**Kick-off: 750 W servo motor, 80 mm frame**

Our customer sells automation kits online to builders and repairers of packing machines. They need an AC servo motor for film feeds and sealing jaws. It ships singly by parcel, so a marked shaft or a torn lead means a return. A damaged lead must be replaceable at a bench without soldering.

**Output**
- 220 V drive, 750 W; 2.39 N m continuous at 3,000 rpm, 7.1 N m peak; smooth at low speed
- The drive gives 4 A continuous and 12 A peak. It expects eight poles and a 5 V encoder with 2,500 lines, index and commutation signals, set to electrical zero at the factory.
- Horizontal axes only; nothing to hold when power is off

**Fit**
- Face 80 mm square; pilot 70 h7, 3 mm high; four M5 cap screws on a 90 mm circle, fitted from behind
- Shaft end 19 h6, tip 35 mm in front of the mounting face, with a 6 x 6 x 25 mm key and an M6 end thread
- Separate power and signal plugs, 4 and 15 ways
- At most 170 mm from mounting face to rear end; rigid parts at most 55 mm above the shaft axis
- At most 3.2 kg

**Loads and surroundings**
- 390 N across the shaft, 19.5 mm in front of the mounting face; 150 N pushing it inward
- Continuous duty in 40 °C air, on a black aluminium plate 250 x 250 x 6 mm
- Body to IP65; the plugs sit in a dry cabinet

**Business**
- 20,000 a year, at a factory cost of 60 euros
- The maker builds small electric motors. Permanent tooling is fine, but we won't pay for a second tool where one could serve. Final assembly is by hand, with presses and simple fixtures.

**Design reasoning**

**Design decisions**

**1. Loads from the face inward.** The face, shaft end and drive are given. I put the bearing centres 14 and 106.5 mm behind the mounting face. The 390 N side load then gives 390 x 126 / 92.5 = 531 N at the front bearing and 141 N at the rear. Peak torque is 7.1 N m, and 150 N pushes inward.

**2. Twelve tooth coils, to stay short.** A distributed winding has crossing end turns, which I estimate at 20 mm per end. Coils wound on single teeth stand out about 8.5 mm. The body is 156 mm long with tooth coils and would be about 179 mm with the other, over the limit. Nine slots would also suit eight poles, but they pull the rotor sideways as it turns. Twelve balance that pull.

The stack is 60 mm long with a 45.4 mm bore. Peak shear in the gap is 7.1 / (2π x 0.0227² x 0.060) = 37 kPa, and 12 kPa at rated torque. Each tooth carries 50 turns of 0.63 mm wire. I estimate 3.1 A rated and 9.6 A peak, inside the drive's limits. At 54.5 V per 1,000 rpm the motor generates about 164 V at full speed, which leaves a 220 V drive room to push current.

Heat sets the stack's length. At 55 mm the motor would draw 3.4 A, and I estimate 143 °C in the winding and 120 °C at the encoder, its limit. At 60 mm the heat in the copper falls from 3 x 3.4² x 2.43 = 84 W to 3 x 3.1² x 2.59 = 75 W, while that in the iron grows from about 20 to 22 W. That is 97 W instead of 104 W, or 0.93 of the rise: 40 + 103 x 0.93 = 136 °C in the winding and 40 + 80 x 0.93 = 114 °C at the encoder. Another 5 mm would add 0.15 kg and use up the mass allowed.

PET film alone, rated for about 130 °C, and PA6 would still run too hot there. The slot liners are therefore a laminate of PET film and aramid paper, and the wedges, formers and link ring are PPS. All are rated for at least 155 °C.

**3. One rotor sheet, turned over, against cogging.** Twelve slots and eight poles cog 24 times a turn, every 15°. Two magnet rows set 7.5° apart cancel the main ripple. Ridges on the sheets place the magnets. Their pattern is turned 3.75° from the keying tab, so the second half of the stack is the same sheet turned over. That saves a second die. The magnets are glued under a 0.2 mm glass band, and 0.5 mm of air remains. At 3,000 rpm each 7.8 g magnet pulls outward with only about 16 N (0.0078 x 0.0205 x 314²).

**4. An aluminium extrusion round the stator.** The housing's section is about 1,150 mm², so 98 mm of it weighs 0.30 kg. In cast iron it would weigh about 0.5 kg more and take the motor from 3.05 to about 3.55 kg. A die-cast tube needs draft: 1° over 98 mm is 1.7 mm, to be bored away again. An extrusion has none, and its grooves and corner notches cost no machining. The notches leave room for the mounting screws' heads.

The stator is shrunk in with 0.1 mm of interference. Aluminium outgrows steel by about 0.065 mm on this diameter over 80 K, so the loosest fit may let go near 100 °C. Two 3 mm pins in a notch of the stack then take the torque. That is 7.1 / 0.037 = 192 N, or 27 MPa of shear if one pin takes it all.

**5. Front bearing fixed, rear bearing free.** A 6204 in front carries the larger load, and a 6202 sits behind. The rear one slides in its seat against a wave washer with 50 N of preload, so the shaft can grow when warm. The 150 N push exceeds that preload. The front bearing, held on the shaft by its press fit, then moves back by 0.1 mm at most and stops on its shim and circlip. Metal shields don't rub, so they add less heat than rubber seals. The lip seal in front is FKM because it runs hot.

At the front bearing the shaft bends under 390 x 33.5 = 13,100 N mm, which is 17 MPa on 20 mm. The given shaft end sets its size, not strength.

**6. An encoder that sits on the shaft.** A solid-shaft encoder needs a coupling of about 20 mm, which would make the motor 176 mm long, over the limit. A bought hollow-shaft unit goes straight onto an 8 mm tail. A 0.15 mm spring plate stops its body from turning but yields along the shaft. Curved slots give 8° each way for setting electrical zero.

**7. Leads out of a low block.** A cable gland standing on the cover takes about 20 mm and would reach 57 mm above the axis. A moulded block 12.2 mm high lets the leads leave forward and reaches 49.2 mm. One rubber piece seals both the leads and the joint. Its 2 mm frame is squeezed to 1.6 mm, and its 5.8 mm holes stretch over 6.5 mm jackets. Three pairs of ribs bite 0.5 mm into each jacket and take the pull.

**8. Seals inside the screw circle.** The three round joints have 1 mm O-rings squeezed to 0.75 mm. All shield and cover screws stand outside them in blind threads, so no screw needs sealing.

**Making**
- Front shield, rear shield and encoder cover: die-cast A380, with seats, joint faces and most screw holes machined. Draft and cored holes are in the shapes.
- Housing: 6063-T6 extrusion, anodised first, then sawn, bored, drilled and tapped, so that bare seats and threads carry the earth.
- Stator and rotor sheets: stamped from 0.5 mm electrical steel, 120 of each per motor.
- Coil formers, link ring and slot wedges: moulded PPS-GF40. One former serves both ends.
- Outlet block and lead clamp: moulded PA6-GF30.
- Slot liners: die-cut, folded laminate of PET film and aramid paper. Label: die-cut PET film.
- Outlet gasket: moulded nitrile, with a slide for the lead holes.
- Shaft: C45, turned, milled, and ground between centres.
- Balancing plates: blanked brass. Spring plate: stamped 301 stainless.
- Shipping sleeve: moulded LDPE.
- Bought: bearings, seals, magnets, wire, encoder, plugs and fasteners.

**Assembly and service**
1. Bond the stator sheets, fit formers and liners, wind the coils, push in the wedges, then add the link ring and phase socket. Varnish.
2. Heat the housing, drop it over the stator with the notch under the pin holes, and press in the pins.
3. Press plates and rotor stack onto the shaft, glue and band the magnets, balance, and press on the rear bearing.
4. Fit the front bearing, shim and circlip in the front shield, and press in the rotor.
5. Screw on the rear shield with its wave washer. Guide the rotor in from the front on a fixture, because the magnets pull it sideways. Fit the lip seal.
6. Pass the harness's inner ends through the cover's window and screw on the earth lug. Fit the encoder and its spring plate, and lock its hub.
7. Plug in phases and encoder, set zero, close the cover, then fit clamp, gasket and block.
8. Test, then add label, key and sleeve.

Both leads and the block are changed together, as one harness: take off the block and cover, pull two plugs and undo the earth screw. The encoder's setting stays untouched.

**Check against the brief**
- Mounting face, shaft end, plugs, eight poles and encoder signals: met, with an 80 mm face, pilot 70 h7 x 3, four holes for M5 on 90 mm, 6 x 6 x 25 key, M6 thread, and 4 and 15 ways. The shaft is 19 mm across for the first 34 of its 35 mm, then widens toward the seal.
- Nothing to hold without power: met. There is no brake, and the shaft then turns freely.
- Length: met, 156 of 170 mm. Height above the axis: met, 49.2 of 55 mm.
- Mass: estimated 3.05 kg, to be weighed.
- Torque, current and smoothness: to be tested.
- Shaft loads: met on stress. Three times the 17 MPa in bending, for the notch of the undercut beneath the bearing's rear edge, is 51 MPa, against about 250 MPa of fatigue strength for C45. The push leaves 150 - 50 = 100 N on the front bearing's press fit, whose grip at its loosest must still be worked out. Bearing life, with hot grease, is to be calculated and tested.
- Continuous duty at 40 °C: to be tested, and the main risk. I estimate 136 °C in the winding, whose liners, wedges, formers and link ring are rated for at least 155 °C. The encoder would reach about 114 °C, only 6 °C below its limit. The motor must pass a heat test before release for tooling, which must also show the lead cores at the phase plug below their 125 °C and the nitrile gasket below about 100 °C.
- IP65 body: to be tested. The two pin holes pierce the housing and rely on the press fit and the label over them. If they leak, they need a sealant.
- Electrical zero: to be tested on every motor. The slots' 8° is enough if the encoder's own zero arrives within its ordered 3°.
- Lead change without soldering: met.
- Parcel damage: to be tested. The sleeve covers shaft and key; the leads rely on the carton, which isn't in the model yet and must hold them still.
- Cost: not costed. Prices at 20,000 a year must be set against the 60 euros before tools are ordered. The extrusion, the single rotor die and the shared former serve it.

design.py (build123d, millimetres) builds the pieces and their assembly, and ends with product, the parts list, where each made piece names the folder of its shop programs. Its other words: bodies: what moves as one, the first standing still; joins: how the copies of a body hold; joints: a tree, each at 0 in the pose drawn; holds_by: the pair that keeps a setting, or hand, or load; loose: taken away before the rest moves; flexible: thin and springy; cables: drawn only; order: each copy with the way it comes from, and how far; show: about six seconds of the product at work; stands: false if it is held, hung or bolted down; mounted: what a wall, door or bench holds; in_place: wound, tied or threaded where it sits; yearly: how many are made in a year; spec: the ratings, loads, sizes and flows of such a product; drives: what moves each axis; tolerances: datums, sizes and fits that matter, by piece. Part 1 of 2:

FILE: design.py
"""AC servo motor, 80 mm frame: 220 V, 750 W, 2.39 N m at 3000 rpm, 12 slots, 8 poles, 2500-line encoder.

Round pieces are built as seen from behind: z runs rearward along the shaft, y is up.
A size that ends in _AT is a station: its distance behind the mounting face.
"""
import math

from build123d import *


# Mounting face of the 80 frame, for M5 screws
FRAME = 80
FLANGE_T = 8
FLANGE_R = 8
FLANGE_BREAK = 0.4
MOUNT_PCD = 90
MOUNT_HOLE = 6
PILOT_D = 70  # h7
PILOT_H = 3
POCKET_R = (20.5, 30.5)
POCKET_DEPTH = 4.5
POCKET_CORNER = 2.5
POCKET_DRAFT = 6
PILOT_RIB = 5.5

# Shield screws and cover screws stand in two pinwheels, one the mirror of the other
SCREW_PCD = 83
SHIELD_ANGLE = 31.5
COVER_ANGLE = 90 - SHIELD_ANGLE
SHIELD_SCREW_L = 16
SHIELD_HOLE = 4.5
SINK_D = 7.4
SINK_DEPTH = 4.2
PORT_THREAD = 15  # drilled and tapped in the solid, from the bore as datum
PORT_DRILL = (3.3, 18)

# Threads, drawn at their major diameters
M2, M2_5, M3, M4, M6 = 2, 2.5, 3, 4, 6
PITCH = {M2: 0.4, M2_5: 0.45, M3: 0.5, M4: 0.7, M6: 1}
CAP_HEADS = {M3: (5.5, 2.5), M4: (7, 3)}  # ISO 4762: head, key
PAN_HEADS = {M2: (4, 1.6), M2_5: (5, 2.1), M3: (5.6, 2.4)}  # ISO 7045: head, height

# Castings and seats
STOCK = 0.5
DRAFT_OUT = 1.5
DRAFT_IN = 3
DRAFT_DEEP = 2.2
DRAFT_PIN = 6
ROOT_R = 1
LEAD_IN = 0.5
CORD = 1  # O-rings, squeezed by a quarter
GLAND_DEPTH = 0.75
GLAND_W = 1.5
GLAND_FROM = 0.7  # from the joint's face
GLAND_LEAD = (0.3, 0.8)  # at the mouth of each bore that takes an O-ring: radial, and deep
SPIGOT_PLAY = 0.05  # the rotor stands 0.025 off centre at most, in a gap of 0.5
FRONT_SPIGOT = (7.5, 3.5)  # length and wall; beyond its groove it bears on 4.8
REAR_SPIGOT = (6, 2.3)  # bears on 3.3
COVER_SPIGOT = (4.5, 2.5)

# Housing
HOUSING_L = 98
HOUSING_W = 79
HOUSING_NOTCH = 26.5
NOTCH_R = 6
HOUSING_EDGE_R = 1
GROOVE_W = 2.7
GROOVE_FIRST = 7.7
GROOVE_PITCH = 4.6
GROOVE_DEPTHS = (1.1, 2, 2.8, 3.8)  # from the middle of a side outward
GROOVE_SHALLOW = 0.6  # over a screw port, and in the corner notches
NOTCH_GROOVES = (33.2, 36.6)
NOTCH_GROOVE_W = 2
STATOR_SEAT_D = 74  # JS7
FRONT_SEAT_D = 73  # JS7
REAR_SEAT_D = 75  # JS7; the stator passes it without touching
REAR_SEAT_L = REAR_SPIGOT[0] + 0.5
HOUSING_AT = FLANGE_T
REAR_AT = HOUSING_AT + HOUSING_L

# Bearings 6204 and 6202 (bore, outside, width, ball), seal and circlip
FRONT_BEARING = (20, 47, 14, 7.9)
REAR_BEARING = (15, 35, 11, 6)
FRONT_BEARING_AT = 7
REAR_BEARING_AT = 101
BALLS = 8
BEARING_GRIP = 0.007  # k5; of their C3 clearance the bearings keep about 0.005 when warm
BORE_UNDER = 0.005  # their bores lie below the nominal size, to ISO 492
FRONT_RELIEF_D = 41
RELIEF = 0.5
FRONT_BOSS_D = 55.5
FRONT_BOSS_END = 25
FRONT_FLOOR_AT = 5
SEAL_D = 32
SEAL_W = 5
SEAL_AT = 0.5
SEAL_STOP_D = 28
SEAL_LEAD_IN = 1.1
CIRCLIP_T = 1.75  # DIN 472 for a 47 bore
CIRCLIP_GROOVE = (49.5, 1.85)
CIRCLIP_LUG = 6.4
CIRCLIP_B = 4.4
CIRCLIP_HOLE = 2.5
CIRCLIP_GAP = 7.3
SHIM = (39, 46.8, 0.2)  # picked in steps of 0.1, so that the shaft floats by 0.1 at most
SHOULDER_AT = FRONT_BEARING_AT + FRONT_BEARING[2]
CIRCLIP_AT = SHOULDER_AT + SHIM[2]
WAVE_D = (29, 34.6)
WAVE_T = 0.4
WAVE_HIGH = 1.7  # 2.8 free: 50 N of preload
WAVE_BITE = 0.2  # how far it is drawn into the bearing that it presses
WAVE_AT = REAR_BEARING_AT + REAR_BEARING[2]

# Rear shield
REAR_T = 10.5
REAR_NOTCH = 27.3
REAR_CORNER_R = 3.5
REAR_EDGE_R = 1.2
REAR_WEB = 3
REAR_BOSS_D = 42.5
REAR_SHAFT_HOLE = 15
WINDOW = (14.2, 6.6)  # round the phase socket
WINDOW_CORNER = 1.8
PAD_R = 24.3  # pads for the spring plate and the earth lug
PAD_D = 8
PAD_H = 1.5
PAD_BOSS_H = 2.5
PAD_SCREW_L = 6
WING_ANGLES = (0, 180)
EARTH_ANGLE = 270
EARTH_TURN = 15
LUG_T = 0.75
LOCK_WASHER = (3.2, 7, 0.5)  # DIN 137 for M3, as pressed flat
COVER_AT = REAR_AT + REAR_T
PAD_AT = COVER_AT + PAD_H

# Encoder cover
COVER_L = 39.5
COVER_D = 71.5
COVER_DRAFT = 1
COVER_CORE_DRAFT = 1.6
COVER_EDGE_R = 2
COVER_SEAT_D = 67  # H8
COVER_END = 2.5
COVER_RIM_D = 74
EAR_T = 3
EAR_R = 3.8
EAR_HOLE = 3.3
COVER_SCREW_L = 8
COVER_THREAD = (M3, 6.5)
COVER_DRILL = (2.5, 8)
SADDLE_W = 33
SADDLE_H = 37
SADDLE_WINDOW = (15, 8.6)  # the inner plugs pass it, the encoder's sideways
SADDLE_WINDOW_R = 2
SADDLE_WINDOW_FROM = 30
SADDLE_WINDOW_AT = 140

# Outlet block; its pieces are built upright, with y rearward from the block's front edge and z = 0 on the saddle
BLOCK_AT = 122
BLOCK_W = 32
BLOCK_L = 25.5
BLOCK_H = 12.2
BLOCK_EAVE = 9.2
BLOCK_RIDGE_W = 17
BLOCK_SLOPE = 20
BLOCK_WALL = 1.6
BLOCK_BACK = 2  # the rear wall
TUNNEL = (17.8, 10.6)  # the room for the leads, between the two walls that press the gasket
BLOCK_R = 1.2
BLOCK_DRAFT = 1
BLOCK_SCREW_X = 13
BLOCK_SCREW_Y = (8, 21)
BLOCK_SEAT_H = 7.8
BLOCK_SEAT_D = 5.4
BLOCK_BOSS_D = 6.4
BLOCK_HOLE = 2.9
BLOCK_SCREW_L = 12
BLOCK_THREAD = (M2_5, 4.9)  # blind, so that the cover stays tight
BLOCK_DRILL = (2.05, 5.6)
NOSE_W = 20
NOSE_OUT = 1.3
LEAD_D = 6.5
LEAD_X = 4.6
LEAD_H = 6.4
LEAD_HOLE = 7

# Gasket: a frame that lies in a recess of the saddle, with the grommet of both leads standing on its front
GASKET_T = 2
RECESS_DEPTH = 1.6  # the block bottoms on the saddle, and leaves the frame squeezed by a fifth
RECESS = (21, 26.4)  # it reaches under the nose, which presses the front of the frame
RECESS_Y = BLOCK_L - RECESS[1] / 2
RECESS_R = 2
GASKET_PLAY = 0.2
GASKET_WEB = 2.2
GROMMET_FRONT = 0.7
GROMMET_BACK = 6  # short of the first ribs, so that the rubber has room to bulge
GROMMET_GRIP = 0.25  # on the tunnel's walls and roof
GROMMET_BORE = LEAD_D - 0.7  # stretched over each jacket, so that it seals all round

# Cord grip: three ribs of the block and three of the clamp bite into each jacket
JAW_Y = (7, 9.5, 12)
JAW_T = 1.2
JAW_BITE = 0.5
JAW_GAP = 3.6  # between the tips of upper and lower ribs
JACKET_STUB = 3  # how far the jackets run on behind the last rib
CLAMP_W = 15.8
CLAMP_BASE = 2
CLAMP_PEG = (2.9, 1.2)
CLAMP_PEG_HOLE = (3, 1.4)

# Label
LABEL = (31, 53, 0.2)
LABEL_AT = 61.5
LABEL_R = 1.5

# Shaft; its end is 19 h6 with a DIN 6885 keyway and an M6 thread
SHAFT_D = 19
SHAFT_OUT = 35
SHAFT_CHAMFER = 1
SHAFT_STEP_AT = -1
SHAFT_STEP_L = 1.4
SHAFT_THREAD = (M6, 20)
SHAFT_DRILL = (5, 24)
TIP_CENTRE = (6.4, 9.6)  # 60 degree centre DIN 332-D M6: counterbore and mouth
TIP_RELIEF = 5  # the thread begins this deep, clear of the centre
KEY = (25, 6, 6)
KEY_AT = -19.5
KEYWAY_FLOOR = 15.5 - SHAFT_D / 2
KEY_TURN = 15
COLLAR_D = 26
CORE_BORE = 22
CORE_GRIP = 0.02  # 160 MPa in the sheets, pressed on with 28 kN
CORE_LEAD_IN = 1.8
REAR_SHOULDER_D = 19
NECK_D = 12
TAIL_D = 8
TAIL_L = 29
TAIL_PLAY = 0.02
TAIL_FLAT = (3.5, 6)  # for the first set screw of the encoder's hub, in line with a north pole: from the axis, and its length
TAIL_CENTRE = (1.6, 3.35)  # 60 degree centre DIN 332-A: pilot and mouth
TAIL_PILOT = 3.2
TAB = (3.8, 1.2)  # on the rotor laminations: width and height
TAB_GROOVE = (4, 1.4)

# Stator
SHEET = 0.5
SHEETS = 120
STACK_L = SHEET * SHEETS
STACK_AT = 35
STACK_END = STACK_AT + STACK_L
STATOR_GRIP = 0.1  # shrink fit; from about 100 C it may let go, and two pins take the torque
STATOR_BAND = (-0.02, 0.07)  # on the laminations' outside diameter
PIN = (3, 4)  # pressed through the housing under the label, into a notch behind the top tooth
PIN_GRIP = 0.02
PINS_AT = (50, 75)
PIN_NOTCH = (3.1, HOUSING_W / 2 - PIN[1] - 0.1)  # width, and its floor from the axis
STATOR_BORE = 45.4
SLOTS = 12
HALF_SLOT = math.radians(180 / SLOTS)
TOOTH_W = 5.6
SLOT_MOUTH = 2.4
SLOT_NECK = 23.6
SLOT_FROM = 24.3
SLOT_TO = 33.4
SLOT_R = 0.8
PEG_R = 35.2  # near the rim, so that the iron beside each hole is as wide as the tooth
PEG_HOLE = 1.6
PEG_D = 1.4
PEG_L = 2
LINER_T = 0.25
LINER_OUT = 2.75  # 3 mm of creepage from wire to steel at each end
LINER_MOUTH = 2.6  # it is folded over the teeth's shoes up to here: over 3 mm of creepage at the mouth
FORMER_D = (46, 72)
FORMER_T = 3
FORMER_MOUTH = 3.4
FORMER_HEAD = 1  # on each tooth: it stands over the liners' ends, holds them in place and leads the wire round
FORMER_PAD = FORMER_T + FORMER_HEAD
FORMER_POCKET = (8.4, 3.2, 2.8)
FORMER_H = 10
FORMER_WALL = (33.5, 34.5)
FORMER_LIP_H = 7
THIN_DRAFT = 0.5
COIL_R = (25.1, 32.2, 32.9)  # 50 turns of 0.63 mm wire, 0.7 over the enamel, on each tooth; they take 70 % of this room
NEEDLE_LANE = 2  # left between two coils for the winding needle, and then filled by the wedge's web
WEDGE_L = STACK_L + 12
WEDGE_CAP = (6, 0.8)  # width, and its edge
WEDGE_WEB = 1.6

# Link ring on the rear former: a groove for the links of each phase, and two posts for the phase socket
LINK_D = 1
LINK_RADII = (28, 30, 32)
LINK_GROOVE = 1.2
LINK_WALL = 0.8
LINK_OFF = 2.5  # degrees from the middle of a tooth to the ends of its coil
FIRST_TEETH = (90, 120, 150)  # where U, V and W begin
RING_R = (23, 34.4)
RING_T = 1.2
RING_H = 3.4
RING_WINDOW = 17  # degrees, over each tooth
RING_LUG = (2.8, 1.5)
RING_LUG_ANGLES = (45, 165, 285)
RING_POST = (3, 6)
RING_PEG = (1.6, 1.5)
RING_AT = STACK_END + FORMER_H
LINK_AT = RING_AT + RING_T + LINK_D / 2

# Phase socket and its plug: 3 ways at 3 mm
PHASE_ANGLE = 75
PHASE_R = 25.6
PHASE_PITCH = 3
PHASE_BODY = (12.6, 4.6, 10)
PHASE_FOOT = (17, 1.8)  # wider than the rear shield's window
PHASE_MOUTH = (10.6, 3, 7)
PHASE_PIN = (0.64, 2.5)
PHASE_KEY = 1
PHASE_CATCH = (3, 0.6, 7.5)  # width, height, and its face above the foot
PHASE_PLUG_L = 7
POST_PLACES = [(-6.8, -1), (6.8, -1)]
PHASE_AT = RING_AT + RING_POST[1]

# Rotor
POLES = 8
CORE_D = 38
RIDGE = (0.8, 0.6)
STAGGER = 7.5
MAGNET_CROWN = 3
MAGNET_EDGE = 1
MAGNET_SPAN = 42
MAGNET_L = 29.5  # 0.5 shorter than its half of the stack
BAND_T = 0.2
PLATE_D = 42
PLATE_T = 3
PLATE_BORE = CORE_BORE - 0.02
PLATE_HOLES = (8, 3, 32)  # for balancing putty: count, diameter, circle
CORE_AT = STACK_AT - PLATE_T
CORE_END = STACK_END + PLATE_T + 0.5
TAB_GROOVE_FROM = STACK_AT - 0.5

# Encoder and its spring plate
SPRING_T = 0.15
SPRING_BEND_R = 1.2
SPRING_RISE = 4.5
SPRING_WEB_X = 15  # about 40 N/mm: end float and heat, 0.2 together, put 8 N on the encoder
SPRING_TIP_X = 28.3
SPRING_W = 15
SPRING_CORNER = 2
SPRING_BORE = 18
SPRING_HUB_D = 30
SPRING_SLOT = (3.4, 16)  # width, and degrees of adjustment
SPRING_PCD = 24
SPRING_HOLE = 2.2
ENCODER_D = 37
ENCODER_L = 22
ENCODER_BODY_L = 13.5
ENCODER_HUB_OUT = 1
HUB_COLLAR = (16, 5)
HUB_COLLAR_FROM = ENCODER_L + 0.5
HUB_GAP = 1  # to the shaft's shoulder: the spring plate places the encoder, and then its hub is locked
ENCODER_TURN = 180  # its socket faces down
ENCODER_THREAD = 6
ENCODER_SCREW_L = 4
HUB_SCREW_L = 4
HUB_SCREWS = ((90, TAIL_FLAT[0]), (0, (TAIL_D - TAIL_PLAY) / 2))  # angle, and the tip from the axis
HUB_SCREW_Z = HUB_COLLAR_FROM + HUB_COLLAR[1] / 2
ENCODER_DISC = (31, 1, 11.3)
ENCODER_ROOM = (33, 10.5)
BOARD_T = 1.2
BOARD_D = (14, 34.6)
SOCKET = (18, 5, 4.6)
SOCKET_Y = 11.5
ENCODER_AT = PAD_AT + SPRING_RISE + SPRING_T
TAIL_AT = ENCODER_AT - ENCODER_HUB_OUT - HUB_GAP
SOCKET_AT = ENCODER_AT + ENCODER_BODY_L + BOARD_T + SOCKET[2] / 2

# Undercuts for the grinding wheel at the shaft's shoulders: the seat's diameter, and where each begins
UNDERCUT = (1.5, 0.25)
UNDERCUTS = [(FRONT_BEARING[0], SHOULDER_AT - UNDERCUT[0]), (REAR_BEARING[0], REAR_BEARING_AT), (TAIL_D, TAIL_AT)]

# Shipping sleeve
SLEEVE_FROM = -39.5
SLEEVE_TO = -1.2
SLEEVE_WALL = 1
SLEEVE_GRIP = 0.4  # on its land, which stretches by 2 %
SLEEVE_PLAY = 0.1
SLEEVE_LAND = 3
SLEEVE_DRAFT = 0.6
SLEEVE_EDGE_R = 1
HUMP_W = 8.2
HUMP_H = 13.5
HUMP_BACK = 1.2
VENT_D = 2
VENT_Y = 10.6
GATE_PIP = (1.2, 0.3)  # where the sprue is cut off

# Plugs on the ends of the leads: 4.2 mm pitch
PLUG_PITCH = 4.2
PLUG_WALL = 0.7
PLUG_BODY_L = 12
PLUG_PIN_L = 10
POWER_WAYS = (2, 2)
SIGNAL_WAYS = (5, 3)

POWER_BENDS = [(-1, 110, 86.5), (9, 101, 90.5), (22, 99, 90.5), (34, 101, 86), (46, 105, 77), (62, 110, 56), (82, 116, 30), (102, 127, 11)]
SIGNAL_BENDS = [(8, 109, 84.5), (15, 100, 84.5), (26, 92, 84.5), (39, 89, 80.5), (52, 90, 70), (68, 93, 49), (88, 99, 25), (110, 113, 9)]
LOOP_CENTRE = (93, 145)
POWER_LOOP = 21
SIGNAL_LOOP = 38
PLUGS_AT = 127
JACKET_END = BLOCK_AT + JAW_Y[-1] + JAW_T / 2 + JACKET_STUB

# Wiring under the cover, with slack to plug it in while the cover stands off
CORE_WIRE = 1.8
BEND = 3  # diameters
PHASE_LOOPS = (21.6, 23.8, 26)
EARTH_LOOP = 29.5
SIGNAL_LOOPS = (26.5, 28.5, 30.5)


def polar(radius, angle):
    return radius * math.cos(math.radians(angle)), radius * math.sin(math.radians(angle))


def lean(length, draft):
    return length * math.tan(math.radians(draft))


def pinwheel(angle):
    return [polar(SCREW_PCD / 2, angle + 90 * k) for k in range(4)]


SHIELD_PLACES = pinwheel(SHIELD_ANGLE)
COVER_PLACES = pinwheel(COVER_ANGLE)
MOUNT_PLACES = [polar(MOUNT_PCD / 2, 45 + 90 * k) for k in range(4)]
PAD_PLACES = [polar(PAD_R, angle) for angle in (*WING_ANGLES, EARTH_ANGLE)]
PEG_PLACES = [polar(PEG_R, 30 + 120 * k) for k in range(3)]
SPRING_PLACES = [polar(SPRING_PCD / 2, 45 + 90 * k) for k in range(4)]
CLAMP_PLACES = [(side * LEAD_X, JAW_Y[1]) for side in (-1, 1)]
LEAD_PLACES = [(side * LEAD_X, LEAD_H) for side in (-1, 1)]
BLOCK_PLACES = [(side * BLOCK_SCREW_X, y) for side in (-1, 1) for y in BLOCK_SCREW_Y]
PHASE_PLACE = Rot(Z=PHASE_ANGLE - 90) * Pos(Y=PHASE_R)


def half_section(points, rounded=(), radius=ROOT_R):
    """A closed (r, z) outline to revolve about z, with the listed corners rounded."""
    with BuildSketch() as section:
        Polygon(*points, align=None)
        if rounded:
            fillet([section.vertices().sort_by_distance((*points[k], 0))[0] for k in rounded], radius)
    return Plane.XZ * section.sketch


def spigot_cut(d, length, face, way, outside):
    """What the lathe takes off round a spigot with its O-ring groove; way is +1 or -1 along z from the joint's face."""
    r, floor = (d - SPIGOT_PLAY) / 2, d / 2 - GLAND_DEPTH
    steps = [(outside, 0), (r, 0), (r, GLAND_FROM), (floor, GLAND_FROM), (floor, GLAND_FROM + GLAND_W), (r, GLAND_FROM + GLAND_W),
             (r, length - LEAD_IN), (r - 2 * LEAD_IN, length + LEAD_IN), (outside, length + LEAD_IN)]
    return half_section([(x, face + way * z) for x, z in steps])


def tapped_outline(thread, drill, mouth, way):
    """(r, z) of a blind tapped hole on the axis, from its countersunk mouth to the drill's point."""
    (d, deep), (core, drilled) = thread, drill
    steps = [(d / 2 + 0.2, 0), (d / 2, 0.2), (d / 2, deep), (core / 2, deep), (core / 2, drilled), (0, drilled + lean(core / 2, 20))]
    return [(r, mouth + way * z) for r, z in steps]


def tapped_hole(thread, drill):
    """A blind tapped hole that goes down from z = 0."""
    with BuildPart() as hole:
        revolve(half_section([(0, 0), *tapped_outline(thread, drill, 0, -1)]), Axis.Z)
    return hole.part


def centre_outline(pilot, mouth):
    """(r, depth) of a 60 degree centre."""
    return [(mouth / 2, 0), (pilot / 2, lean((mouth - pilot) / 2, 60))]


def notched_square(width, notch, corner, root=NOTCH_R):
    """The outline of housing and rear shield: a square whose corners are notched for the mounting screws."""
    with BuildSketch() as outline:
        Rectangle(width, 2 * notch)
        Rectangle(2 * notch, width)
        fillet(outline.vertices().group_by(SortBy.DISTANCE)[0], root)
        fillet(outline.vertices().group_by(SortBy.DISTANCE)[-1], corner)
    return outline.sketch


def cast_boss(radius, face, end, draft):
    """A round boss from a cast face to its end, with draft and a fillet at its root."""
    sunk, skirt = face - math.copysign(ROOT_R, end - face), radius + 1.5 * ROOT_R
    return half_section([(0, sunk), (skirt, sunk), (skirt, face), (radius, face), (radius - lean(abs(end - face), draft), end), (0, end)], (3,))


def front_shield_casting():
    """As it leaves the die, with stock on every face that is turned."""
    spigot_end, seal_floor, bearing_floor = FLANGE_T + FRONT_SPIGOT[0], SEAL_AT + SEAL_W - STOCK, FRONT_BEARING_AT + STOCK
    with BuildPart() as casting:
        with BuildSketch(Plane.XY.offset(-STOCK)):
            RectangleRounded(FRAME, FRAME, FLANGE_R)
        extrude(amount=FLANGE_T + 2 * STOCK, taper=DRAFT_OUT)
        revolve(cast_boss(PILOT_D / 2 + STOCK, -STOCK, -PILOT_H, DRAFT_IN), Axis.Z)
        revolve(cast_boss(FRONT_SEAT_D / 2 + STOCK, FLANGE_T + STOCK, spigot_end, DRAFT_IN), Axis.Z)

        # Trough, and the bearing boss that stands in it
        inside = FRONT_SEAT_D / 2 - FRONT_SPIGOT[1]
        revolve(half_section([(0, spigot_end), (0, FRONT_FLOOR_AT), (inside - lean(spigot_end - FRONT_FLOOR_AT, DRAFT_IN), FRONT_FLOOR_AT), (inside, spigot_end)], (2,)),
                Axis.Z, mode=Mode.SUBTRACT)
        revolve(cast_boss(FRONT_BOSS_D / 2, FRONT_FLOOR_AT, FRONT_BOSS_END, DRAFT_OUT), Axis.Z)

        # Cored seats of seal and bearing
        seal, stop, seat = (SEAL_D - STOCK) / 2, (SEAL_STOP_D - STOCK) / 2, (FRONT_BEARING[1] - STOCK) / 2
        revolve(half_section([(0, -PILOT_H), (seal, -PILOT_H), (seal - lean(PILOT_H + seal_floor, DRAFT_IN), seal_floor), (stop, seal_floor), (stop - STOCK / 2, bearing_floor),
                              (seat - lean(FRONT_BOSS_END - bearing_floor, DRAFT_DEEP), bearing_floor), (seat, FRONT_BOSS_END), (0, FRONT_BOSS_END)], (2, 5)),
                Axis.Z, mode=Mode.SUBTRACT)

        # Four pockets in the pilot, between ribs on the diagonals
        with BuildSketch(Plane.XY.offset(-PILOT_H)) as pockets:
            Circle(POCKET_R[1])
            Circle(POCKET_R[0], mode=Mode.SUBTRACT)
            for angle in (45, -45):
                Rectangle(PILOT_D, PILOT_RIB, rotation=angle, mode=Mode.SUBTRACT)
            fillet(pockets.vertices(), POCKET_CORNER)
        extrude(amount=POCKET_DEPTH, dir=(0, 0, 1), taper=POCKET_DRAFT, mode=Mode.SUBTRACT)
        fillet(casting.edges().filter_by_position(Axis.Z, POCKET_DEPTH - PILOT_H - 0.01, POCKET_DEPTH - PILOT_H + 0.01), ROOT_R)
        front = casting.faces().sort_by(Axis.Z)[0]
        fillet([edge for wire in front.inner_wires() if len(wire.edges()) > 1 for edge in wire.edges()], ROOT_R / 2)

        # Cored mounting holes
        with BuildSketch(Plane.XY.offset(FLANGE_T + STOCK)):
            with Locations(*MOUNT_PLACES):
                Circle((MOUNT_HOLE - STOCK) / 2)
        extrude(amount=-FLANGE_T - 2 * STOCK, taper=DRAFT_IN, mode=Mode.SUBTRACT)
    return casting.part


def make_front_shield():
    pilot, seal, seat = PILOT_D / 2, SEAL_D / 2, FRONT_BEARING[1] / 2
    groove, groove_end = CIRCLIP_GROOVE[0] / 2, CIRCLIP_AT + CIRCLIP_GROOVE[1]
    with BuildPart() as shield:
        add(front_shield_casting())
        revolve(half_section([(pilot - LEAD_IN, -PILOT_H), (pilot, LEAD_IN - PILOT_H), (pilot, 0), (FRAME, 0), (FRAME, -PILOT_H)]), Axis.Z, mode=Mode.SUBTRACT)
        revolve(spigot_cut(FRONT_SEAT_D, FRONT_SPIGOT[0], FLANGE_T, 1, FRAME), Axis.Z, mode=Mode.SUBTRACT)
        revolve(half_section([(0, -PILOT_H), (seal + SEAL_LEAD_IN, -PILOT_H), (seal, SEAL_LEAD_IN - PILOT_H), (seal, SEAL_AT + SEAL_W),
                              (SEAL_STOP_D / 2, SEAL_AT + SEAL_W), (SEAL_STOP_D / 2, FRONT_BEARING_AT - RELIEF), (FRONT_RELIEF_D / 2, FRONT_BEARING_AT - RELIEF),
                              (FRONT_RELIEF_D / 2, FRONT_BEARING_AT), (seat, FRONT_BEARING_AT), (seat, CIRCLIP_AT), (groove, CIRCLIP_AT), (groove, groove_end),
                              (seat, groove_end), (seat, FRONT_BOSS_END - LEAD_IN), (seat + LEAD_IN, FRONT_BOSS_END), (0, FRONT_BOSS_END)]), Axis.Z, mode=Mode.SUBTRACT)
        face = shield.faces().filter_by(Plane.XY).filter_by_position(Axis.Z, -0.01, 0.01)[0]
        chamfer(face.outer_wire().edges(), FLANGE_BREAK)
        with Locations(Plane.XY.rotated((0, 180, 0))):
            with Locations(*[(-x, y) for x, y in MOUNT_PLACES]):
                CounterSinkHole(MOUNT_HOLE / 2, MOUNT_HOLE / 2 + FLANGE_BREAK, counter_sink_angle=90)
            with Locations(*[(-x, y) for x, y in SHIELD_PLACES]):
                CounterBoreHole(SHIELD_HOLE / 2, SINK_D / 2, SINK_DEPTH)
    return shield.part


def housing_section(bore):
    """The extrusion: eight grooves in each side, four in top and underside, two in each wall of the corner notches."""
    face = HOUSING_W / 2
    with BuildSketch() as section:
        add(notched_square(HOUSING_W, HOUSING_NOTCH, HOUSING_EDGE_R))
        for side in range(4):
            with Locations(Rot(Z=90 * side)):
                for way in (-1, 1):
                    for k, depth in enumerate(GROOVE_DEPTHS):
                        if side % 2 and k < 2:
                            continue  # the flat for the label; the underside is like it
                        depth = GROOVE_SHALLOW if way > 0 and k == 3 else depth
                        with Locations((face, way * (GROOVE_FIRST + k * GROOVE_PITCH))):
                            RectangleRounded(2 * depth, GROOVE_W, min(depth - 0.1, 1), mode=Mode.SUBTRACT)
                    with Locations(*[(x, way * HOUSING_NOTCH) for x in NOTCH_GROOVES]):
                        RectangleRounded(NOTCH_GROOVE_W, 2 * GROOVE_SHALLOW, GROOVE_SHALLOW - 0.1, mode=Mode.SUBTRACT)
        Circle(bore / 2, mode=Mode.SUBTRACT)
    return section.sketch


def make_housing():
    front, seat, rear = FRONT_SEAT_D / 2, STATOR_SEAT_D / 2, REAR_SEAT_D / 2
    stop, step = STACK_AT - HOUSING_AT, HOUSING_L - REAR_SEAT_L
    port = tapped_hole((M4, PORT_THREAD), PORT_DRILL)
    with BuildPart() as housing:
        extrude(housing_section(FRONT_SEAT_D), amount=HOUSING_L)
        revolve(half_section([(0, 0), (front + GLAND_LEAD[0], 0), (front, GLAND_LEAD[1]), (front, stop), (seat, stop), (seat, step - 2 * LEAD_IN), (rear, step),
                              (rear, HOUSING_L - GLAND_LEAD[1]), (rear + GLAND_LEAD[0], HOUSING_L), (0, HOUSING_L)]), Axis.Z, mode=Mode.SUBTRACT)
        with Locations(*[Pos(x, y, z) * Rot(Y=turn) for x, y in SHIELD_PLACES for z, turn in ((0, 180), (HOUSING_L, 0))]):
            add(port, mode=Mode.SUBTRACT)
        with BuildSketch(Plane.ZX):  # for the stator's pins
            with Locations(*[(at - HOUSING_AT, 0) for at in PINS_AT]):
                Circle((PIN[0] - PIN_GRIP) / 2)
        extrude(amount=HOUSING_W, mode=Mode.SUBTRACT)
    return housing.part


def rear_shield_casting():
    """As it leaves the die; z = 0 is the face that bears on the housing."""
    spigot, cover, boss = REAR_SEAT_D / 2, COVER_SEAT_D / 2, REAR_BOSS_D / 2
    front, back = -REAR_SPIGOT[0], REAR_T + COVER_SPIGOT[0]
    floor, boss_end, seat_floor = REAR_T - REAR_WEB, REAR_BEARING_AT - REAR_AT, WAVE_AT + WAVE_HIGH - REAR_AT
    with BuildPart() as casting:
        for z in (-STOCK, REAR_T + STOCK):
            draft = lean(z + STOCK, DRAFT_OUT)
            with BuildSketch(Plane.XY.offset(z)):
                add(notched_square(FRAME - 2 * draft, REAR_NOTCH - draft, REAR_CORNER_R - draft, NOTCH_R + draft))
        loft(ruled=True)
        fillet(casting.edges().group_by(Axis.Z)[-1], REAR_EDGE_R)
        revolve(cast_boss(spigot + STOCK, -STOCK, front, DRAFT_IN), Axis.Z)
        revolve(cast_boss(cover + STOCK, REAR_T + STOCK, back, DRAFT_IN), Axis.Z)

        # Room for the link ring in front and for the spring plate behind
        inside = spigot - REAR_SPIGOT[1]
        revolve(half_section([(0, front), (inside, front), (inside - lean(floor - front, DRAFT_IN), floor), (0, floor)], (2,)), Axis.Z, mode=Mode.SUBTRACT)
        inside = cover - COVER_SPIGOT[1]
        revolve(half_section([(0, back), (inside, back), (inside - lean(COVER_SPIGOT[0], DRAFT_PIN), REAR_T), (0, REAR_T)], (2,)), Axis.Z, mode=Mode.SUBTRACT)

        # Bearing boss with its cored seat, pads and their bosses
        revolve(cast_boss(boss, floor, boss_end, DRAFT_OUT), Axis.Z)
        with BuildPart(mode=Mode.PRIVATE) as pad:
            revolve(cast_boss(PAD_D / 2, REAR_T, REAR_T + PAD_H + STOCK, DRAFT_PIN), Axis.Z)
        with Locations(*PAD_PLACES):
            add(pad.part)
        with BuildSketch(Plane.XY.offset(floor)):
            with Locations(*PAD_PLACES):
                Circle(PAD_D / 2)
        extrude(amount=-PAD_BOSS_H, taper=DRAFT_PIN)
        core, hole = REAR_BEARING[1] / 2 - STOCK / 2, REAR_SHAFT_HOLE / 2
        revolve(half_section([(0, boss_end), (core, boss_end), (core - lean(seat_floor - boss_end, DRAFT_IN), seat_floor - STOCK), (hole, seat_floor - STOCK),
                              (hole + lean(REAR_WEB, DRAFT_PIN), REAR_T), (0, REAR_T)], (2,)), Axis.Z, mode=Mode.SUBTRACT)
        with BuildSketch(Plane.XY.offset(floor)):
            with Locations(PHASE_PLACE):
                RectangleRounded(*WINDOW, WINDOW_CORNER)
        extrude(amount=REAR_WEB + ROOT_R, taper=-DRAFT_PIN, mode=Mode.SUBTRACT)

        # Cored holes and counterbores of the shield screws
        with BuildSketch(Plane.XY.offset(-STOCK)):
            with Locations(*SHIELD_PLACES):
                Circle(SHIELD_HOLE / 2 - STOCK)
        extrude(amount=REAR_T - SINK_DEPTH + 2 * STOCK, taper=-DRAFT_IN, mode=Mode.SUBTRACT)
        with BuildSketch(Plane.XY.offset(REAR_T + STOCK)):
            with Locations(*SHIELD_PLACES):
                Circle((SINK_D - STOCK) / 2)
        extrude(amount=-SINK_DEPTH, taper=DRAFT_PIN, mode=Mode.SUBTRACT)

        # Cored starts for the holes of the cover screws
        with BuildSketch(Plane.XY.offset(REAR_T + STOCK)):
            with Locations(*COVER_PLACES):
                Circle(COVER_DRILL[0] / 2)
        extrude(amount=-COVER_THREAD[1], taper=DRAFT_IN, mode=Mode.SUBTRACT)
    return casting.part


def make_rear_shield():
    seat, boss_end, seat_floor = REAR_BEARING[1] / 2, REAR_BEARING_AT - REAR_AT, WAVE_AT + WAVE_HIGH - REAR_AT
    with BuildPart() as shield:
        add(rear_shield_casting())
        revolve(spigot_cut(REAR_SEAT_D, REAR_SPIGOT[0], 0, -1, FRAME), Axis.Z, mode=Mode.SUBTRACT)
        revolve(spigot_cut(COVER_SEAT_D, COVER_SPIGOT[0], REAR_T, 1, FRAME), Axis.Z, mode=Mode.SUBTRACT)
        revolve(half_section([(0, boss_end), (seat + LEAD_IN, boss_end), (seat, boss_end + LEAD_IN), (seat, seat_floor), (0, seat_floor)]), Axis.Z, mode=Mode.SUBTRACT)
        with BuildSketch(Plane.XY.offset(REAR_T + PAD_H)):
            with Locations(*PAD_PLACES):
                Circle(PAD_D / 2)
        extrude(amount=STOCK, mode=Mode.SUBTRACT)
        with Locations(*[(x, y, REAR_T) for x, y in SHIELD_PLACES]):
            CounterBoreHole(SHIELD_HOLE / 2, SINK_D / 2, SINK_DEPTH)
        with Locations(*[(x, y, REAR_T) for x, y in COVER_PLACES]):
            add(tapped_hole(COVER_THREAD, COVER_DRILL), mode=Mode.SUBTRACT)
        with Locations(*PAD_PLACES):
            Hole(M3 / 2)
    return shield.part


def saddle_window(height):
    """What the slide forms: the opening for the wires and the rough recess round it, up to a height over the axis"""
    floor = SADDLE_H - RECESS_DEPTH + STOCK
    with BuildPart() as window:
        with BuildSketch(Plane.ZX.offset(floor)):
            with Locations((BLOCK_AT + RECESS_Y - COVER_AT, 0)):
                RectangleRounded(RECESS[1] - 2 * STOCK, RECESS[0] - 2 * STOCK, RECESS_R)
        extrude(amount=height - floor, taper=-DRAFT_IN)
        fillet(window.edges().group_by(Axis.Y)[0], ROOT_R)
        with BuildSketch(Plane.ZX.offset(SADDLE_WINDOW_FROM)):
            with Locations((SADDLE_WINDOW_AT - COVER_AT, 0)):
                RectangleRounded(*SADDLE_WINDOW[::-1], SADDLE_WINDOW_R)
        extrude(amount=height - SADDLE_WINDOW_FROM, taper=-DRAFT_IN)
    return window.part


def cover_room():
    """What the core forms."""
    core, deep = (COVER_SEAT_D - STOCK) / 2, COVER_L - COVER_END
    with BuildPart() as room:
        revolve(half_section([(0, -STOCK), (core, -STOCK), (core - lean(deep + STOCK, COVER_CORE_DRAFT), deep), (0, deep)], (2,), COVER_EDGE_R), Axis.Z)
    return room.part


def cover_casting():
    """As it leaves the die; z = 0 is the rim that bears on the rear shield. Its end is plain."""
    with BuildPart() as casting:
        with BuildSketch(Plane.XY.offset(-STOCK)) as outline:
            Circle(COVER_D / 2)
            Rectangle(SADDLE_W + 1, SADDLE_H + STOCK + lean(COVER_L, COVER_DRAFT), align=(Align.CENTER, Align.MIN))
            fillet(outline.vertices().filter_by(lambda v: abs(v.X) < COVER_D / 3), COVER_EDGE_R + 1)
        extrude(amount=COVER_L + STOCK, taper=COVER_DRAFT)
        fillet(casting.edges().group_by(Axis.Z)[-1], COVER_EDGE_R)
        with BuildSketch(Plane.XY.offset(-STOCK)) as rim:
            Circle(COVER_RIM_D / 2)
            with PolarLocations(SCREW_PCD / 2 - EAR_R, 4, COVER_ANGLE):
                SlotCenterToCenter(2 * EAR_R, 2 * EAR_R)
            fillet(rim.vertices().filter_by(lambda v: abs(math.hypot(v.X, v.Y) - COVER_RIM_D / 2) < 0.01 and abs(v.Y) > 1), 2 * ROOT_R)
        extrude(amount=EAR_T + STOCK, taper=DRAFT_IN)
        with BuildSketch(Plane.XY.offset(-STOCK)):
            with Locations(*COVER_PLACES):
                Circle(EAR_HOLE / 2)
        extrude(amount=EAR_T + STOCK, taper=-DRAFT_PIN, mode=Mode.SUBTRACT)
        add(cover_room(), mode=Mode.SUBTRACT)
        add(saddle_window(FRAME / 2), mode=Mode.SUBTRACT)
    return casting.part


def make_encoder_cover():
    seat, depth = COVER_SEAT_D / 2, COVER_SPIGOT[0] + LEAD_IN
    saddle = Plane((0, SADDLE_H, -COVER_AT), x_dir=(-1, 0, 0), z_dir=(0, 1, 0))  # its y is the station
    with BuildPart() as cover:
        add(cover_casting())
        revolve(half_section([(0, -STOCK), (FRAME, -STOCK), (FRAME, 0), (seat + GLAND_LEAD[0], 0), (seat, GLAND_LEAD[1]), (seat, depth),
                              (seat - 2 * LEAD_IN, depth + 2 * LEAD_IN), (0, depth + 2 * LEAD_IN)]), Axis.Z, mode=Mode.SUBTRACT)
        with BuildSketch(saddle):
            with Locations((0, COVER_AT + COVER_L / 2)):
                Rectangle(SADDLE_W + 1.4, COVER_L + 2)
        extrude(amount=2 * EAR_T, mode=Mode.SUBTRACT)
        with Locations(saddle):
            with Locations(*[(x, BLOCK_AT + y) for x, y in BLOCK_PLACES]):
                add(tapped_hole(BLOCK_THREAD, BLOCK_DRILL), mode=Mode.SUBTRACT)
        with BuildSketch(saddle):  # for the gasket
            with Locations((0, BLOCK_AT + RECESS_Y)):
                RectangleRounded(*RECESS, RECESS_R)
        extrude(amount=-RECESS_DEPTH, mode=Mode.SUBTRACT)
        with BuildSketch(saddle.offset(-RECESS_DEPTH)):  # for the lead clamp's pegs
            with Locations(*[(x, BLOCK_AT + y) for x, y in CLAMP_PLACES]):
                Circle(CLAMP_PEG_HOLE[0] / 2)
        extrude(amount=-CLAMP_PEG_HOLE[1], mode=Mode.SUBTRACT)
    return cover.part


def block_body(wall):
    """The outlet block's gabled body with its sloping front, or the room that lies a wall inside it."""
    half, back, top, eave = BLOCK_W / 2 - wall, BLOCK_L - wall, BLOCK_H - wall, BLOCK_EAVE - wall * 0.7
    front, ridge = wall / math.cos(math.radians(BLOCK_SLOPE)), BLOCK_RIDGE_W / 2 - wall * 0.2
    with BuildPart() as body:
        with BuildSketch(Plane.XZ):
            side = [(half, 0), (half - lean(eave, BLOCK_DRAFT), eave), (ridge, top)]
            Polygon(*side, *[(-x, z) for x, z in side[::-1]], align=None)
        extrude(amount=-BLOCK_L)
        with BuildSketch(Plane.YZ):
            Polygon((front, 0), (back, 0), (back - lean(top, BLOCK_DRAFT), top), (front + lean(top, BLOCK_SLOPE), top), align=None)
        extrude(amount=BLOCK_W, both=True, mode=Mode.INTERSECT)
        if not wall:
            fillet(body.edges().filter_by(lambda e: e.bounding_box().max.Z > 0.01), BLOCK_R)
    return body.part


def arch(width, height, front, back, foot=0):
    """A body over both leads, round at its shoulders and with the block's slope in front; front and back are its y on the saddle."""
    with BuildPart() as body:
        with BuildSketch(Plane.XZ.offset(BLOCK_L)) as section:
            with Locations((0, foot)):
                Trapezoid(width + 2 * lean(-foot, BLOCK_DRAFT), height - foot, 90 - BLOCK_DRAFT, align=(Align.CENTER, Align.MIN))
            fillet(section.vertices().group_by(Axis.Y)[-1], height - LEAD_H)
        extrude(amount=-3 * BLOCK_L)
        split(bisect_by=Plane((0, front, 0), z_dir=(0, *polar(1, -BLOCK_SLOPE))))
        split(bisect_by=Plane((0, back, 0), z_dir=(0, *polar(-1, BLOCK_DRAFT))))
    return body.part


def jaws(width, root, tip):
    """The three ribs of one half of the cord grip, from the height of their root to their tips, hollowed for both leads."""
    way = math.copysign(1, tip - root)
    with BuildPart() as ribs:
        with BuildSketch(Plane.XY.offset(root)):
            with Locations(*[(0, y) for y in JAW_Y]):
                Rectangle(width, JAW_T)
        extrude(amount=tip - root, taper=THIN_DRAFT)
        with BuildSketch(Plane.XZ):
            with Locations(*[(x, z + way * JAW_BITE) for x, z in LEAD_PLACES]):
                Circle(LEAD_D / 2)
        extrude(amount=-BLOCK_L, mode=Mode.SUBTRACT)
    return ribs.part


def block_room():
    """What the core forms: pockets between the screw bosses, and the tunnel less its ribs"""
    with BuildPart() as room:
        add(block_body(BLOCK_WALL))
        with BuildSketch(Plane.XY.offset(BLOCK_H)):
            for x, y in BLOCK_PLACES:
                out = Vector(math.copysign(BLOCK_BOSS_D, x), BLOCK_BOSS_D * (y > BLOCK_L / 2))
                with Locations(Vector(x, y) + out / 2):
                    RectangleRounded(BLOCK_BOSS_D + abs(out.X) + 0.4, BLOCK_BOSS_D + out.Y + 0.4, BLOCK_BOSS_D / 2)
        extrude(amount=-BLOCK_H, taper=BLOCK_DRAFT, mode=Mode.SUBTRACT)
        with BuildSketch(Plane.XY.offset(BLOCK_H)):
            with Locations((0, BLOCK_L / 2)):
                Rectangle(TUNNEL[0] + 2 * BLOCK_WALL + 0.4, 2 * BLOCK_L)
        extrude(amount=-BLOCK_H, taper=BLOCK_DRAFT, mode=Mode.SUBTRACT)
        add(arch(*TUNNEL, GROMMET_FRONT, BLOCK_L - BLOCK_BACK))
        add(jaws(NOSE_W, BLOCK_H, LEAD_H + JAW_GAP / 2), mode=Mode.SUBTRACT)
    return room.part


def lead_bores(d, ahead, back):
    """Two holes for the leads, from some way ahead of the block."""
    with BuildPart() as bores:
        with BuildSketch(Plane.XZ.offset(ahead)):
            with Locations(*LEAD_PLACES):
                Circle(d / 2)
        extrude(amount=-back - ahead)
    return bores.part


def make_outlet_block():
    with BuildPart() as block:
        add(block_body(0))
        add(arch(NOSE_W + 0.4, LEAD_H + NOSE_W / 2 - LEAD_X, -NOSE_OUT, GROMMET_BACK))
        add(block_room(), mode=Mode.SUBTRACT)
        add(lead_bores(LEAD_HOLE, 2 * NOSE_OUT, GROMMET_BACK), mode=Mode.SUBTRACT)
        with BuildSketch(Plane.XY.offset(BLOCK_SEAT_H)):
            for x, y in BLOCK_PLACES:
                with Locations((x + math.copysign(BLOCK_SEAT_D / 2, x), y)):
                    SlotCenterToCenter(BLOCK_SEAT_D, BLOCK_SEAT_D)
        extrude(amount=BLOCK_H - BLOCK_SEAT_H, taper=-BLOCK_DRAFT, mode=Mode.SUBTRACT)
        with Locations(*BLOCK_PLACES):
            Hole(BLOCK_HOLE / 2)
    return block.part


def make_outlet_gasket():
    """Its grommet is shut in between the block's front wall and the first ribs of the cord grip"""
    width, length = (size - 2 * GASKET_PLAY for size in RECESS)
    window_end = RECESS_Y + length / 2 - GASKET_WEB
    with BuildPart() as gasket:
        with BuildSketch(Plane.XY.offset(-RECESS_DEPTH)):
            with Locations((0, RECESS_Y)):
                RectangleRounded(width, length, RECESS_R - GASKET_PLAY)
            with Locations((0, (GROMMET_BACK + window_end) / 2)):
                RectangleRounded(width - 2 * GASKET_WEB, window_end - GROMMET_BACK, LEAD_IN, mode=Mode.SUBTRACT)
        extrude(amount=GASKET_T)
        add(arch(TUNNEL[0] + 2 * GROMMET_GRIP, TUNNEL[1] + GROMMET_GRIP, GROMMET_FRONT, GROMMET_BACK))
        add(lead_bores(GROMMET_BORE, 0, BLOCK_L), mode=Mode.SUBTRACT)
    return gasket.part


def make_lead_clamp():
    """Pegged to the floor of the recess; the block's screws close the grip on the jackets"""
    base = CLAMP_BASE - RECESS_DEPTH
    with BuildPart() as clamp:
        with BuildSketch(Plane.XY.offset(-RECESS_DEPTH)):
            with Locations((0, JAW_Y[1])):
                RectangleRounded(CLAMP_W + 0.2, JAW_Y[-1] - JAW_Y[0] + JAW_T + 0.2, 0.3)
        extrude(amount=CLAMP_BASE, taper=BLOCK_DRAFT)
        add(jaws(CLAMP_W, base, LEAD_H - JAW_GAP / 2))
        with BuildSketch(Plane.XY.offset(base)):  # webs that take the pull on the leads
            with Locations(*CLAMP_PLACES):
                Rectangle(JAW_T, JAW_Y[-1] - JAW_Y[0])
        extrude(amount=LEAD_H - LEAD_D / 2 - JAW_BITE - base, taper=THIN_DRAFT)
        with BuildSketch(Plane.XY.offset(-RECESS_DEPTH)):
            with Locations(*CLAMP_PLACES):
                Circle(CLAMP_PEG[0] / 2)
        extrude(amount=-CLAMP_PEG[1], taper=BLOCK_DRAFT)
    return clamp.part


def make_label():
    with BuildPart() as label:
        with BuildSketch():
            RectangleRounded(*LABEL[:2], LABEL_R)
        extrude(amount=LABEL[2])
    return label.part


def shaft_outline():
    """(r, z) from the tip to the tail, as ground."""
    end, front, collar, core = SHAFT_D / 2, (FRONT_BEARING[0] + BEARING_GRIP) / 2, COLLAR_D / 2, (CORE_BORE + CORE_GRIP) / 2
    shoulder, rear, neck, tail = REAR_SHOULDER_D / 2, (REAR_BEARING[0] + BEARING_GRIP) / 2, NECK_D / 2, (TAIL_D - TAIL_PLAY) / 2
    return [(end - SHAFT_CHAMFER, -SHAFT_OUT), (end, SHAFT_CHAMFER - SHAFT_OUT), (end, SHAFT_STEP_AT), (front, SHAFT_STEP_AT + SHAFT_STEP_L),
            (front, SHOULDER_AT), (collar - LEAD_IN, SHOULDER_AT), (collar, SHOULDER_AT + LEAD_IN), (collar, CORE_AT), (core, CORE_AT),
            (core, CORE_END), (core - LEAD_IN, CORE_END + CORE_LEAD_IN), (shoulder, CORE_END + CORE_LEAD_IN), (shoulder, REAR_BEARING_AT), (rear, REAR_BEARING_AT),
            (rear, WAVE_AT), (rear - LEAD_IN, WAVE_AT + 2 * LEAD_IN), (neck, WAVE_AT + 2 * LEAD_IN), (neck, TAIL_AT), (tail, TAIL_AT),
            (tail, TAIL_AT + TAIL_L - LEAD_IN), (tail - LEAD_IN, TAIL_AT + TAIL_L)]


def make_shaft():
    relief, pilot = TIP_CENTRE[0] / 2, TAIL_CENTRE[0] / 2
    tip = [*centre_outline(*TIP_CENTRE), (relief, TIP_RELIEF), (M6 / 2, TIP_RELIEF + lean(relief - M6 / 2, 20)), *tapped_outline(SHAFT_THREAD, SHAFT_DRILL, 0, 1)[2:]]
    tail = [*centre_outline(*TAIL_CENTRE), (pilot, TAIL_PILOT), (0, TAIL_PILOT + lean(pilot, 20))]
    with BuildPart() as shaft:
        revolve(half_section([(r, z - SHAFT_OUT) for r, z in tip[::-1]] + shaft_outline() + [(r, TAIL_AT + TAIL_L - z) for r, z in tail]), Axis.Z)
        for d, start in UNDERCUTS:
            add(ring(d - 2 * UNDERCUT[1], COLLAR_D, UNDERCUT[0], start), mode=Mode.SUBTRACT)
        with BuildSketch(Plane.ZX.offset(KEYWAY_FLOOR)):
            with Locations((KEY_AT, 0)):
                SlotOverall(*KEY[:2])
        extrude(amount=KEY[2], mode=Mode.SUBTRACT)
        with BuildSketch(Plane.ZX.offset(CORE_BORE / 2 - TAB_GROOVE[1])):  # clocks the laminations
            with Locations(((TAB_GROOVE_FROM + REAR_BEARING_AT) / 2, 0)):
                SlotCenterToCenter(REAR_BEARING_AT - TAB_GROOVE_FROM, TAB_GROOVE[0])
        extrude(amount=KEY[2], mode=Mode.SUBTRACT)
        with Locations((0, TAIL_FLAT[0], TAIL_AT + TAIL_L)):
            Box(TAIL_D, TAIL_D, TAIL_FLAT[1], align=(Align.CENTER, Align.MIN, Align.MAX), mode=Mode.SUBTRACT)
    return shaft.part


def make_key():
    with BuildPart() as key:
        with BuildSketch():
            SlotOverall(*KEY[:2])
        extrude(amount=KEY[2])
        chamfer(key.edges().group_by(Axis.Z)[0] + key.edges().group_by(Axis.Z)[-1], 0.3)
    return key.part


def sleeve_room():
    """The sleeve's inside: a short land that grips the shaft's tip, then draft; z = 0 is the closed end."""
    grip, tip, length = (SHAFT_D - SLEEVE_GRIP) / 2, -SHAFT_OUT - SLEEVE_FROM, SLEEVE_TO - SLEEVE_FROM
    land = tip + SHAFT_CHAMFER + SLEEVE_LAND
    stop, clear = tip + SHAFT_CHAMFER - SLEEVE_GRIP / 2, (SHAFT_D + SLEEVE_PLAY) / 2
    mouth = clear + lean(length - land, SLEEVE_DRAFT)
    with BuildPart() as room:
        revolve(half_section([(0, SLEEVE_WALL), (grip - 0.3, SLEEVE_WALL), (grip - 0.2, stop - 0.2), (grip, stop),
                              (grip + lean(land - stop, SLEEVE_DRAFT), land), (clear, land + 1.5), (mouth, length - LEAD_IN), (mouth + 0.25, length), (0, length)]), Axis.Z)
        with BuildSketch(Plane.XY.offset(length)):
            grow = lean(length, SLEEVE_DRAFT) - SLEEVE_WALL
            RectangleRounded(HUMP_W + 2 * grow, HUMP_H + grow, 0.7, align=(Align.CENTER, Align.MIN))
        extrude(amount=HUMP_BACK + SLEEVE_WALL - length, taper=SLEEVE_DRAFT)
    return room.part

def make_shipping_sleeve():
    length = SLEEVE_TO - SLEEVE_FROM
    grow = lean(length, SLEEVE_DRAFT)
    with BuildPart() as sleeve:
        with BuildSketch(Plane.XY.offset(length)):
            Circle(SHAFT_D / 2 + SLEEVE_WALL + grow)
        extrude(amount=-length, taper=SLEEVE_DRAFT)
        fillet(sleeve.edges().group_by(Axis.Z)[0], SLEEVE_EDGE_R)
        with BuildPart() as hump:
            with BuildSketch(Plane.XY.offset(length)):
                RectangleRounded(HUMP_W + 2 * grow, HUMP_H + grow, 1.4, align=(Align.CENTER, Align.MIN))
            extrude(amount=HUMP_BACK - length, taper=SLEEVE_DRAFT)
            fillet(hump.edges().group_by(Axis.Z)[0], SLEEVE_EDGE_R / 2)
        Cylinder(GATE_PIP[0] / 2, GATE_PIP[1], align=(Align.CENTER, Align.CENTER, Align.MAX))
        add(sleeve_room(), mode=Mode.SUBTRACT)
        with BuildSketch():
            with Locations((0, VENT_Y)):
                Circle(VENT_D / 2)
        extrude(amount=HUMP_BACK + SLEEVE_WALL + 1, mode=Mode.SUBTRACT)
    return sleeve.part


def slot_half_width(x, lining=0):
    """Half the width of a stator slot at x along its middle line, inside a lining."""
    return x * math.tan(HALF_SLOT) - (TOOTH_W / 2 + lining) / math.cos(HALF_SLOT)


SHOE_SLOPE = (SLOT_FROM - SLOT_NECK) / (slot_half_width(SLOT_FROM) - SLOT_MOUTH / 2)


def shoe_back(y, lining=0):
    """The x of the back of a tooth's shoe at y across the slot, inside a lining."""
    return SLOT_NECK + (y - SLOT_MOUTH / 2) * SHOE_SLOPE + lining * math.hypot(1, SHOE_SLOPE)


def slot_corners(mouth=SLOT_MOUTH):
    """A slot that lies along x, from inside the bore round its floor and back."""
    side = [(STATOR_BORE / 2 - 1, mouth / 2), (shoe_back(mouth / 2), mouth / 2), (SLOT_FROM, slot_half_width(SLOT_FROM)), (SLOT_TO, slot_half_width(SLOT_TO))]
    return [(x, -y) for x, y in side] + side[::-1]


def stator_slots(mouth=SLOT_MOUTH):
    with BuildSketch() as slot:
        Polygon(*slot_corners(mouth), align=None)
        fillet(slot.vertices().group_by(Axis.X)[-1], SLOT_R)
    with BuildSketch() as slots:
        with PolarLocations(0, SLOTS, 180 / SLOTS):
            add(slot.sketch)
    return slots.sketch


def stator_outline():
    with BuildSketch() as outline:
        Circle((STATOR_SEAT_D + STATOR_GRIP) / 2)
        with Locations((0, PIN_NOTCH[1])):
            RectangleRounded(PIN_NOTCH[0], PIN[1], LEAD_IN / 2, align=(Align.CENTER, Align.MIN), mode=Mode.SUBTRACT)
    return outline.sketch


def make_stator_lamination():
    with BuildPart() as lamination:
        with BuildSketch():
            add(stator_outline())
            Circle(STATOR_BORE / 2, mode=Mode.SUBTRACT)
            add(stator_slots(), mode=Mode.SUBTRACT)
            with Locations(*PEG_PLACES):
                Circle(PEG_HOLE / 2, mode=Mode.SUBTRACT)
        extrude(amount=SHEET)
    return lamination.part


def former_pockets():
    """They core out the former's teeth from the side of the stack."""
    with BuildPart() as pockets:
        with BuildSketch():
            with PolarLocations((SLOT_FROM + SLOT_TO) / 2, SLOTS):
                RectangleRounded(*FORMER_POCKET[:2], LEAD_IN)
        extrude(amount=FORMER_POCKET[2], taper=BLOCK_DRAFT)
    return pockets.part


def make_coil_former():
    """The insulator on each end of the stack; z = 0 lies on the laminations."""
    with BuildPart() as former:
        with BuildSketch():
            Circle(FORMER_D[1] / 2)
            Circle(FORMER_D[0] / 2, mode=Mode.SUBTRACT)
        extrude(amount=FORMER_T, taper=BLOCK_DRAFT)
        extrude(stator_slots(FORMER_MOUTH), FORMER_T, (0, 0, 1), mode=Mode.SUBTRACT)
        with BuildSketch(Plane.XY.offset(FORMER_T)):
            Circle(FORMER_WALL[1])
            Circle(FORMER_WALL[0], mode=Mode.SUBTRACT)
        extrude(amount=FORMER_H - FORMER_T, taper=THIN_DRAFT)
        with BuildPart(mode=Mode.PRIVATE) as tooth:
            with BuildSketch(Plane.YZ.offset(COIL_R[0] - LEAD_IN)) as head:
                with Locations((0, FORMER_T)):
                    Rectangle(TOOTH_W + 2 * LINER_T, FORMER_HEAD, align=(Align.CENTER, Align.MIN))
                fillet(head.vertices().group_by(Axis.Y)[-1], FORMER_HEAD - LINER_T)
            extrude(amount=FORMER_WALL[0] - COIL_R[0] + 2 * LEAD_IN)
            with BuildSketch(Plane.XY.offset(FORMER_T)):
                with Locations((COIL_R[0], 0)):
                    Rectangle(FORMER_HEAD + LEAD_IN, TOOTH_W + 2 * LINER_T + 0.1, align=(Align.MAX, Align.CENTER))
            extrude(amount=FORMER_LIP_H - FORMER_T, taper=THIN_DRAFT)
        with PolarLocations(0, SLOTS):
            add(tooth.part)
        add(former_pockets(), mode=Mode.SUBTRACT)
        with BuildSketch(Plane.XY.offset(FORMER_H)):  # notches for the link ring
            with Locations(*[Rot(Z=angle) * Pos(FORMER_WALL[0], 0) for angle in RING_LUG_ANGLES]):
                Rectangle(RING_LUG[0] + 1, RING_LUG[0] + 0.2)
        extrude(amount=-RING_LUG[1] - 0.2, taper=BLOCK_DRAFT, mode=Mode.SUBTRACT)
        with BuildSketch():
            with Locations(*PEG_PLACES):
                Circle(PEG_D / 2)
        extrude(amount=-PEG_L, taper=BLOCK_DRAFT)
    return former.part


def liner_side():
    """The corners of the film's middle line on one side of the slot: its edge at the mouth, the shoe's root, the floor."""
    half = LINER_T / 2
    root = slot_half_width(shoe_back(0, half), half) / (1 - SHOE_SLOPE * math.tan(HALF_SLOT))
    return [(shoe_back(y, half), y) for y in (LINER_MOUTH / 2, root)] + [(SLOT_TO - half, slot_half_width(SLOT_TO - half, half))]


def make_slot_liner():
    """Insulating film, folded to the slot that lies along x; z = 0 is the front of the stack."""
    side = liner_side()
    with BuildPart() as liner:
        with BuildSketch(Plane.XY.offset(-LINER_OUT)):
            with BuildLine():
                FilletPolyline(*side, *[(x, -y) for x, y in side[::-1]], radius=SLOT_R - LINER_T / 2)
            trace(line_width=LINER_T)
        extrude(amount=STACK_L + 2 * LINER_OUT)
    return liner.part


def make_slot_wedge():
    """A T in the slot that lies along x: its cap laps the liner and shuts the mouth, its web parts the two phases; z = 0 is the middle of the stack."""
    (half, edge), web, tip = (WEDGE_CAP[0] / 2, WEDGE_CAP[1]), WEDGE_WEB / 2, SLOT_TO - LINER_T - 0.1
    face, root = shoe_back(half, LINER_T), COIL_R[0] + LEAD_IN
    side = [(shoe_back(LINER_MOUTH / 2, LINER_T), LINER_MOUTH / 2), (face, half), (face + edge, half - 0.02), (root - 0.1, web), (tip, web - lean(tip - root, BLOCK_DRAFT))]
    with BuildPart() as wedge:
        with BuildSketch():
            Polygon(*[(x, -y) for x, y in side], *side[::-1], align=None)
        extrude(amount=WEDGE_L / 2, both=True)
        with BuildSketch(Plane.YZ) as plan:  # pointed, to find its way between the coils
            Rectangle(WEDGE_CAP[0] + 0.2, WEDGE_L)
            chamfer(plan.vertices(), half - web)
        extrude(amount=SLOT_TO, mode=Mode.INTERSECT)
    return wedge.part


def coil_build(x):
    """How thick the winding lies on the tooth's flank at x: out to the needle's lane, or to the floor of the slot."""
    lane = x * math.tan(HALF_SLOT) - NEEDLE_LANE / 2 / math.cos(HALF_SLOT)
    floor = (SLOT_TO - LINER_T - x * math.cos(HALF_SLOT)) / math.sin(HALF_SLOT)
    return min(lane, floor) - TOOTH_W / 2 - LINER_T


def make_coil():
    """The winding on the tooth that lies along x, as one bundle; z = 0 is the middle of the stack."""
    width, length, corner = TOOTH_W + 2 * LINER_T, STACK_L + 2 * FORMER_PAD, FORMER_HEAD - LINER_T
    with BuildPart() as coil:
        for x in COIL_R:
            with BuildSketch(Plane.YZ.offset(x)):
                RectangleRounded(width + 2 * coil_build(x), length + 2 * coil_build(x), corner + coil_build(x))
        loft(ruled=True)
        with BuildSketch(Plane.YZ):
            RectangleRounded(width, length, corner)
        extrude(amount=STATOR_SEAT_D, mode=Mode.SUBTRACT)
    return coil.part


def sector(radii, middle, span):
    with BuildSketch() as piece:
        with BuildLine():
            CenterArc((0, 0), sum(radii) / 2, middle - span / 2, span)
        trace(line_width=radii[1] - radii[0])
    return piece.sketch
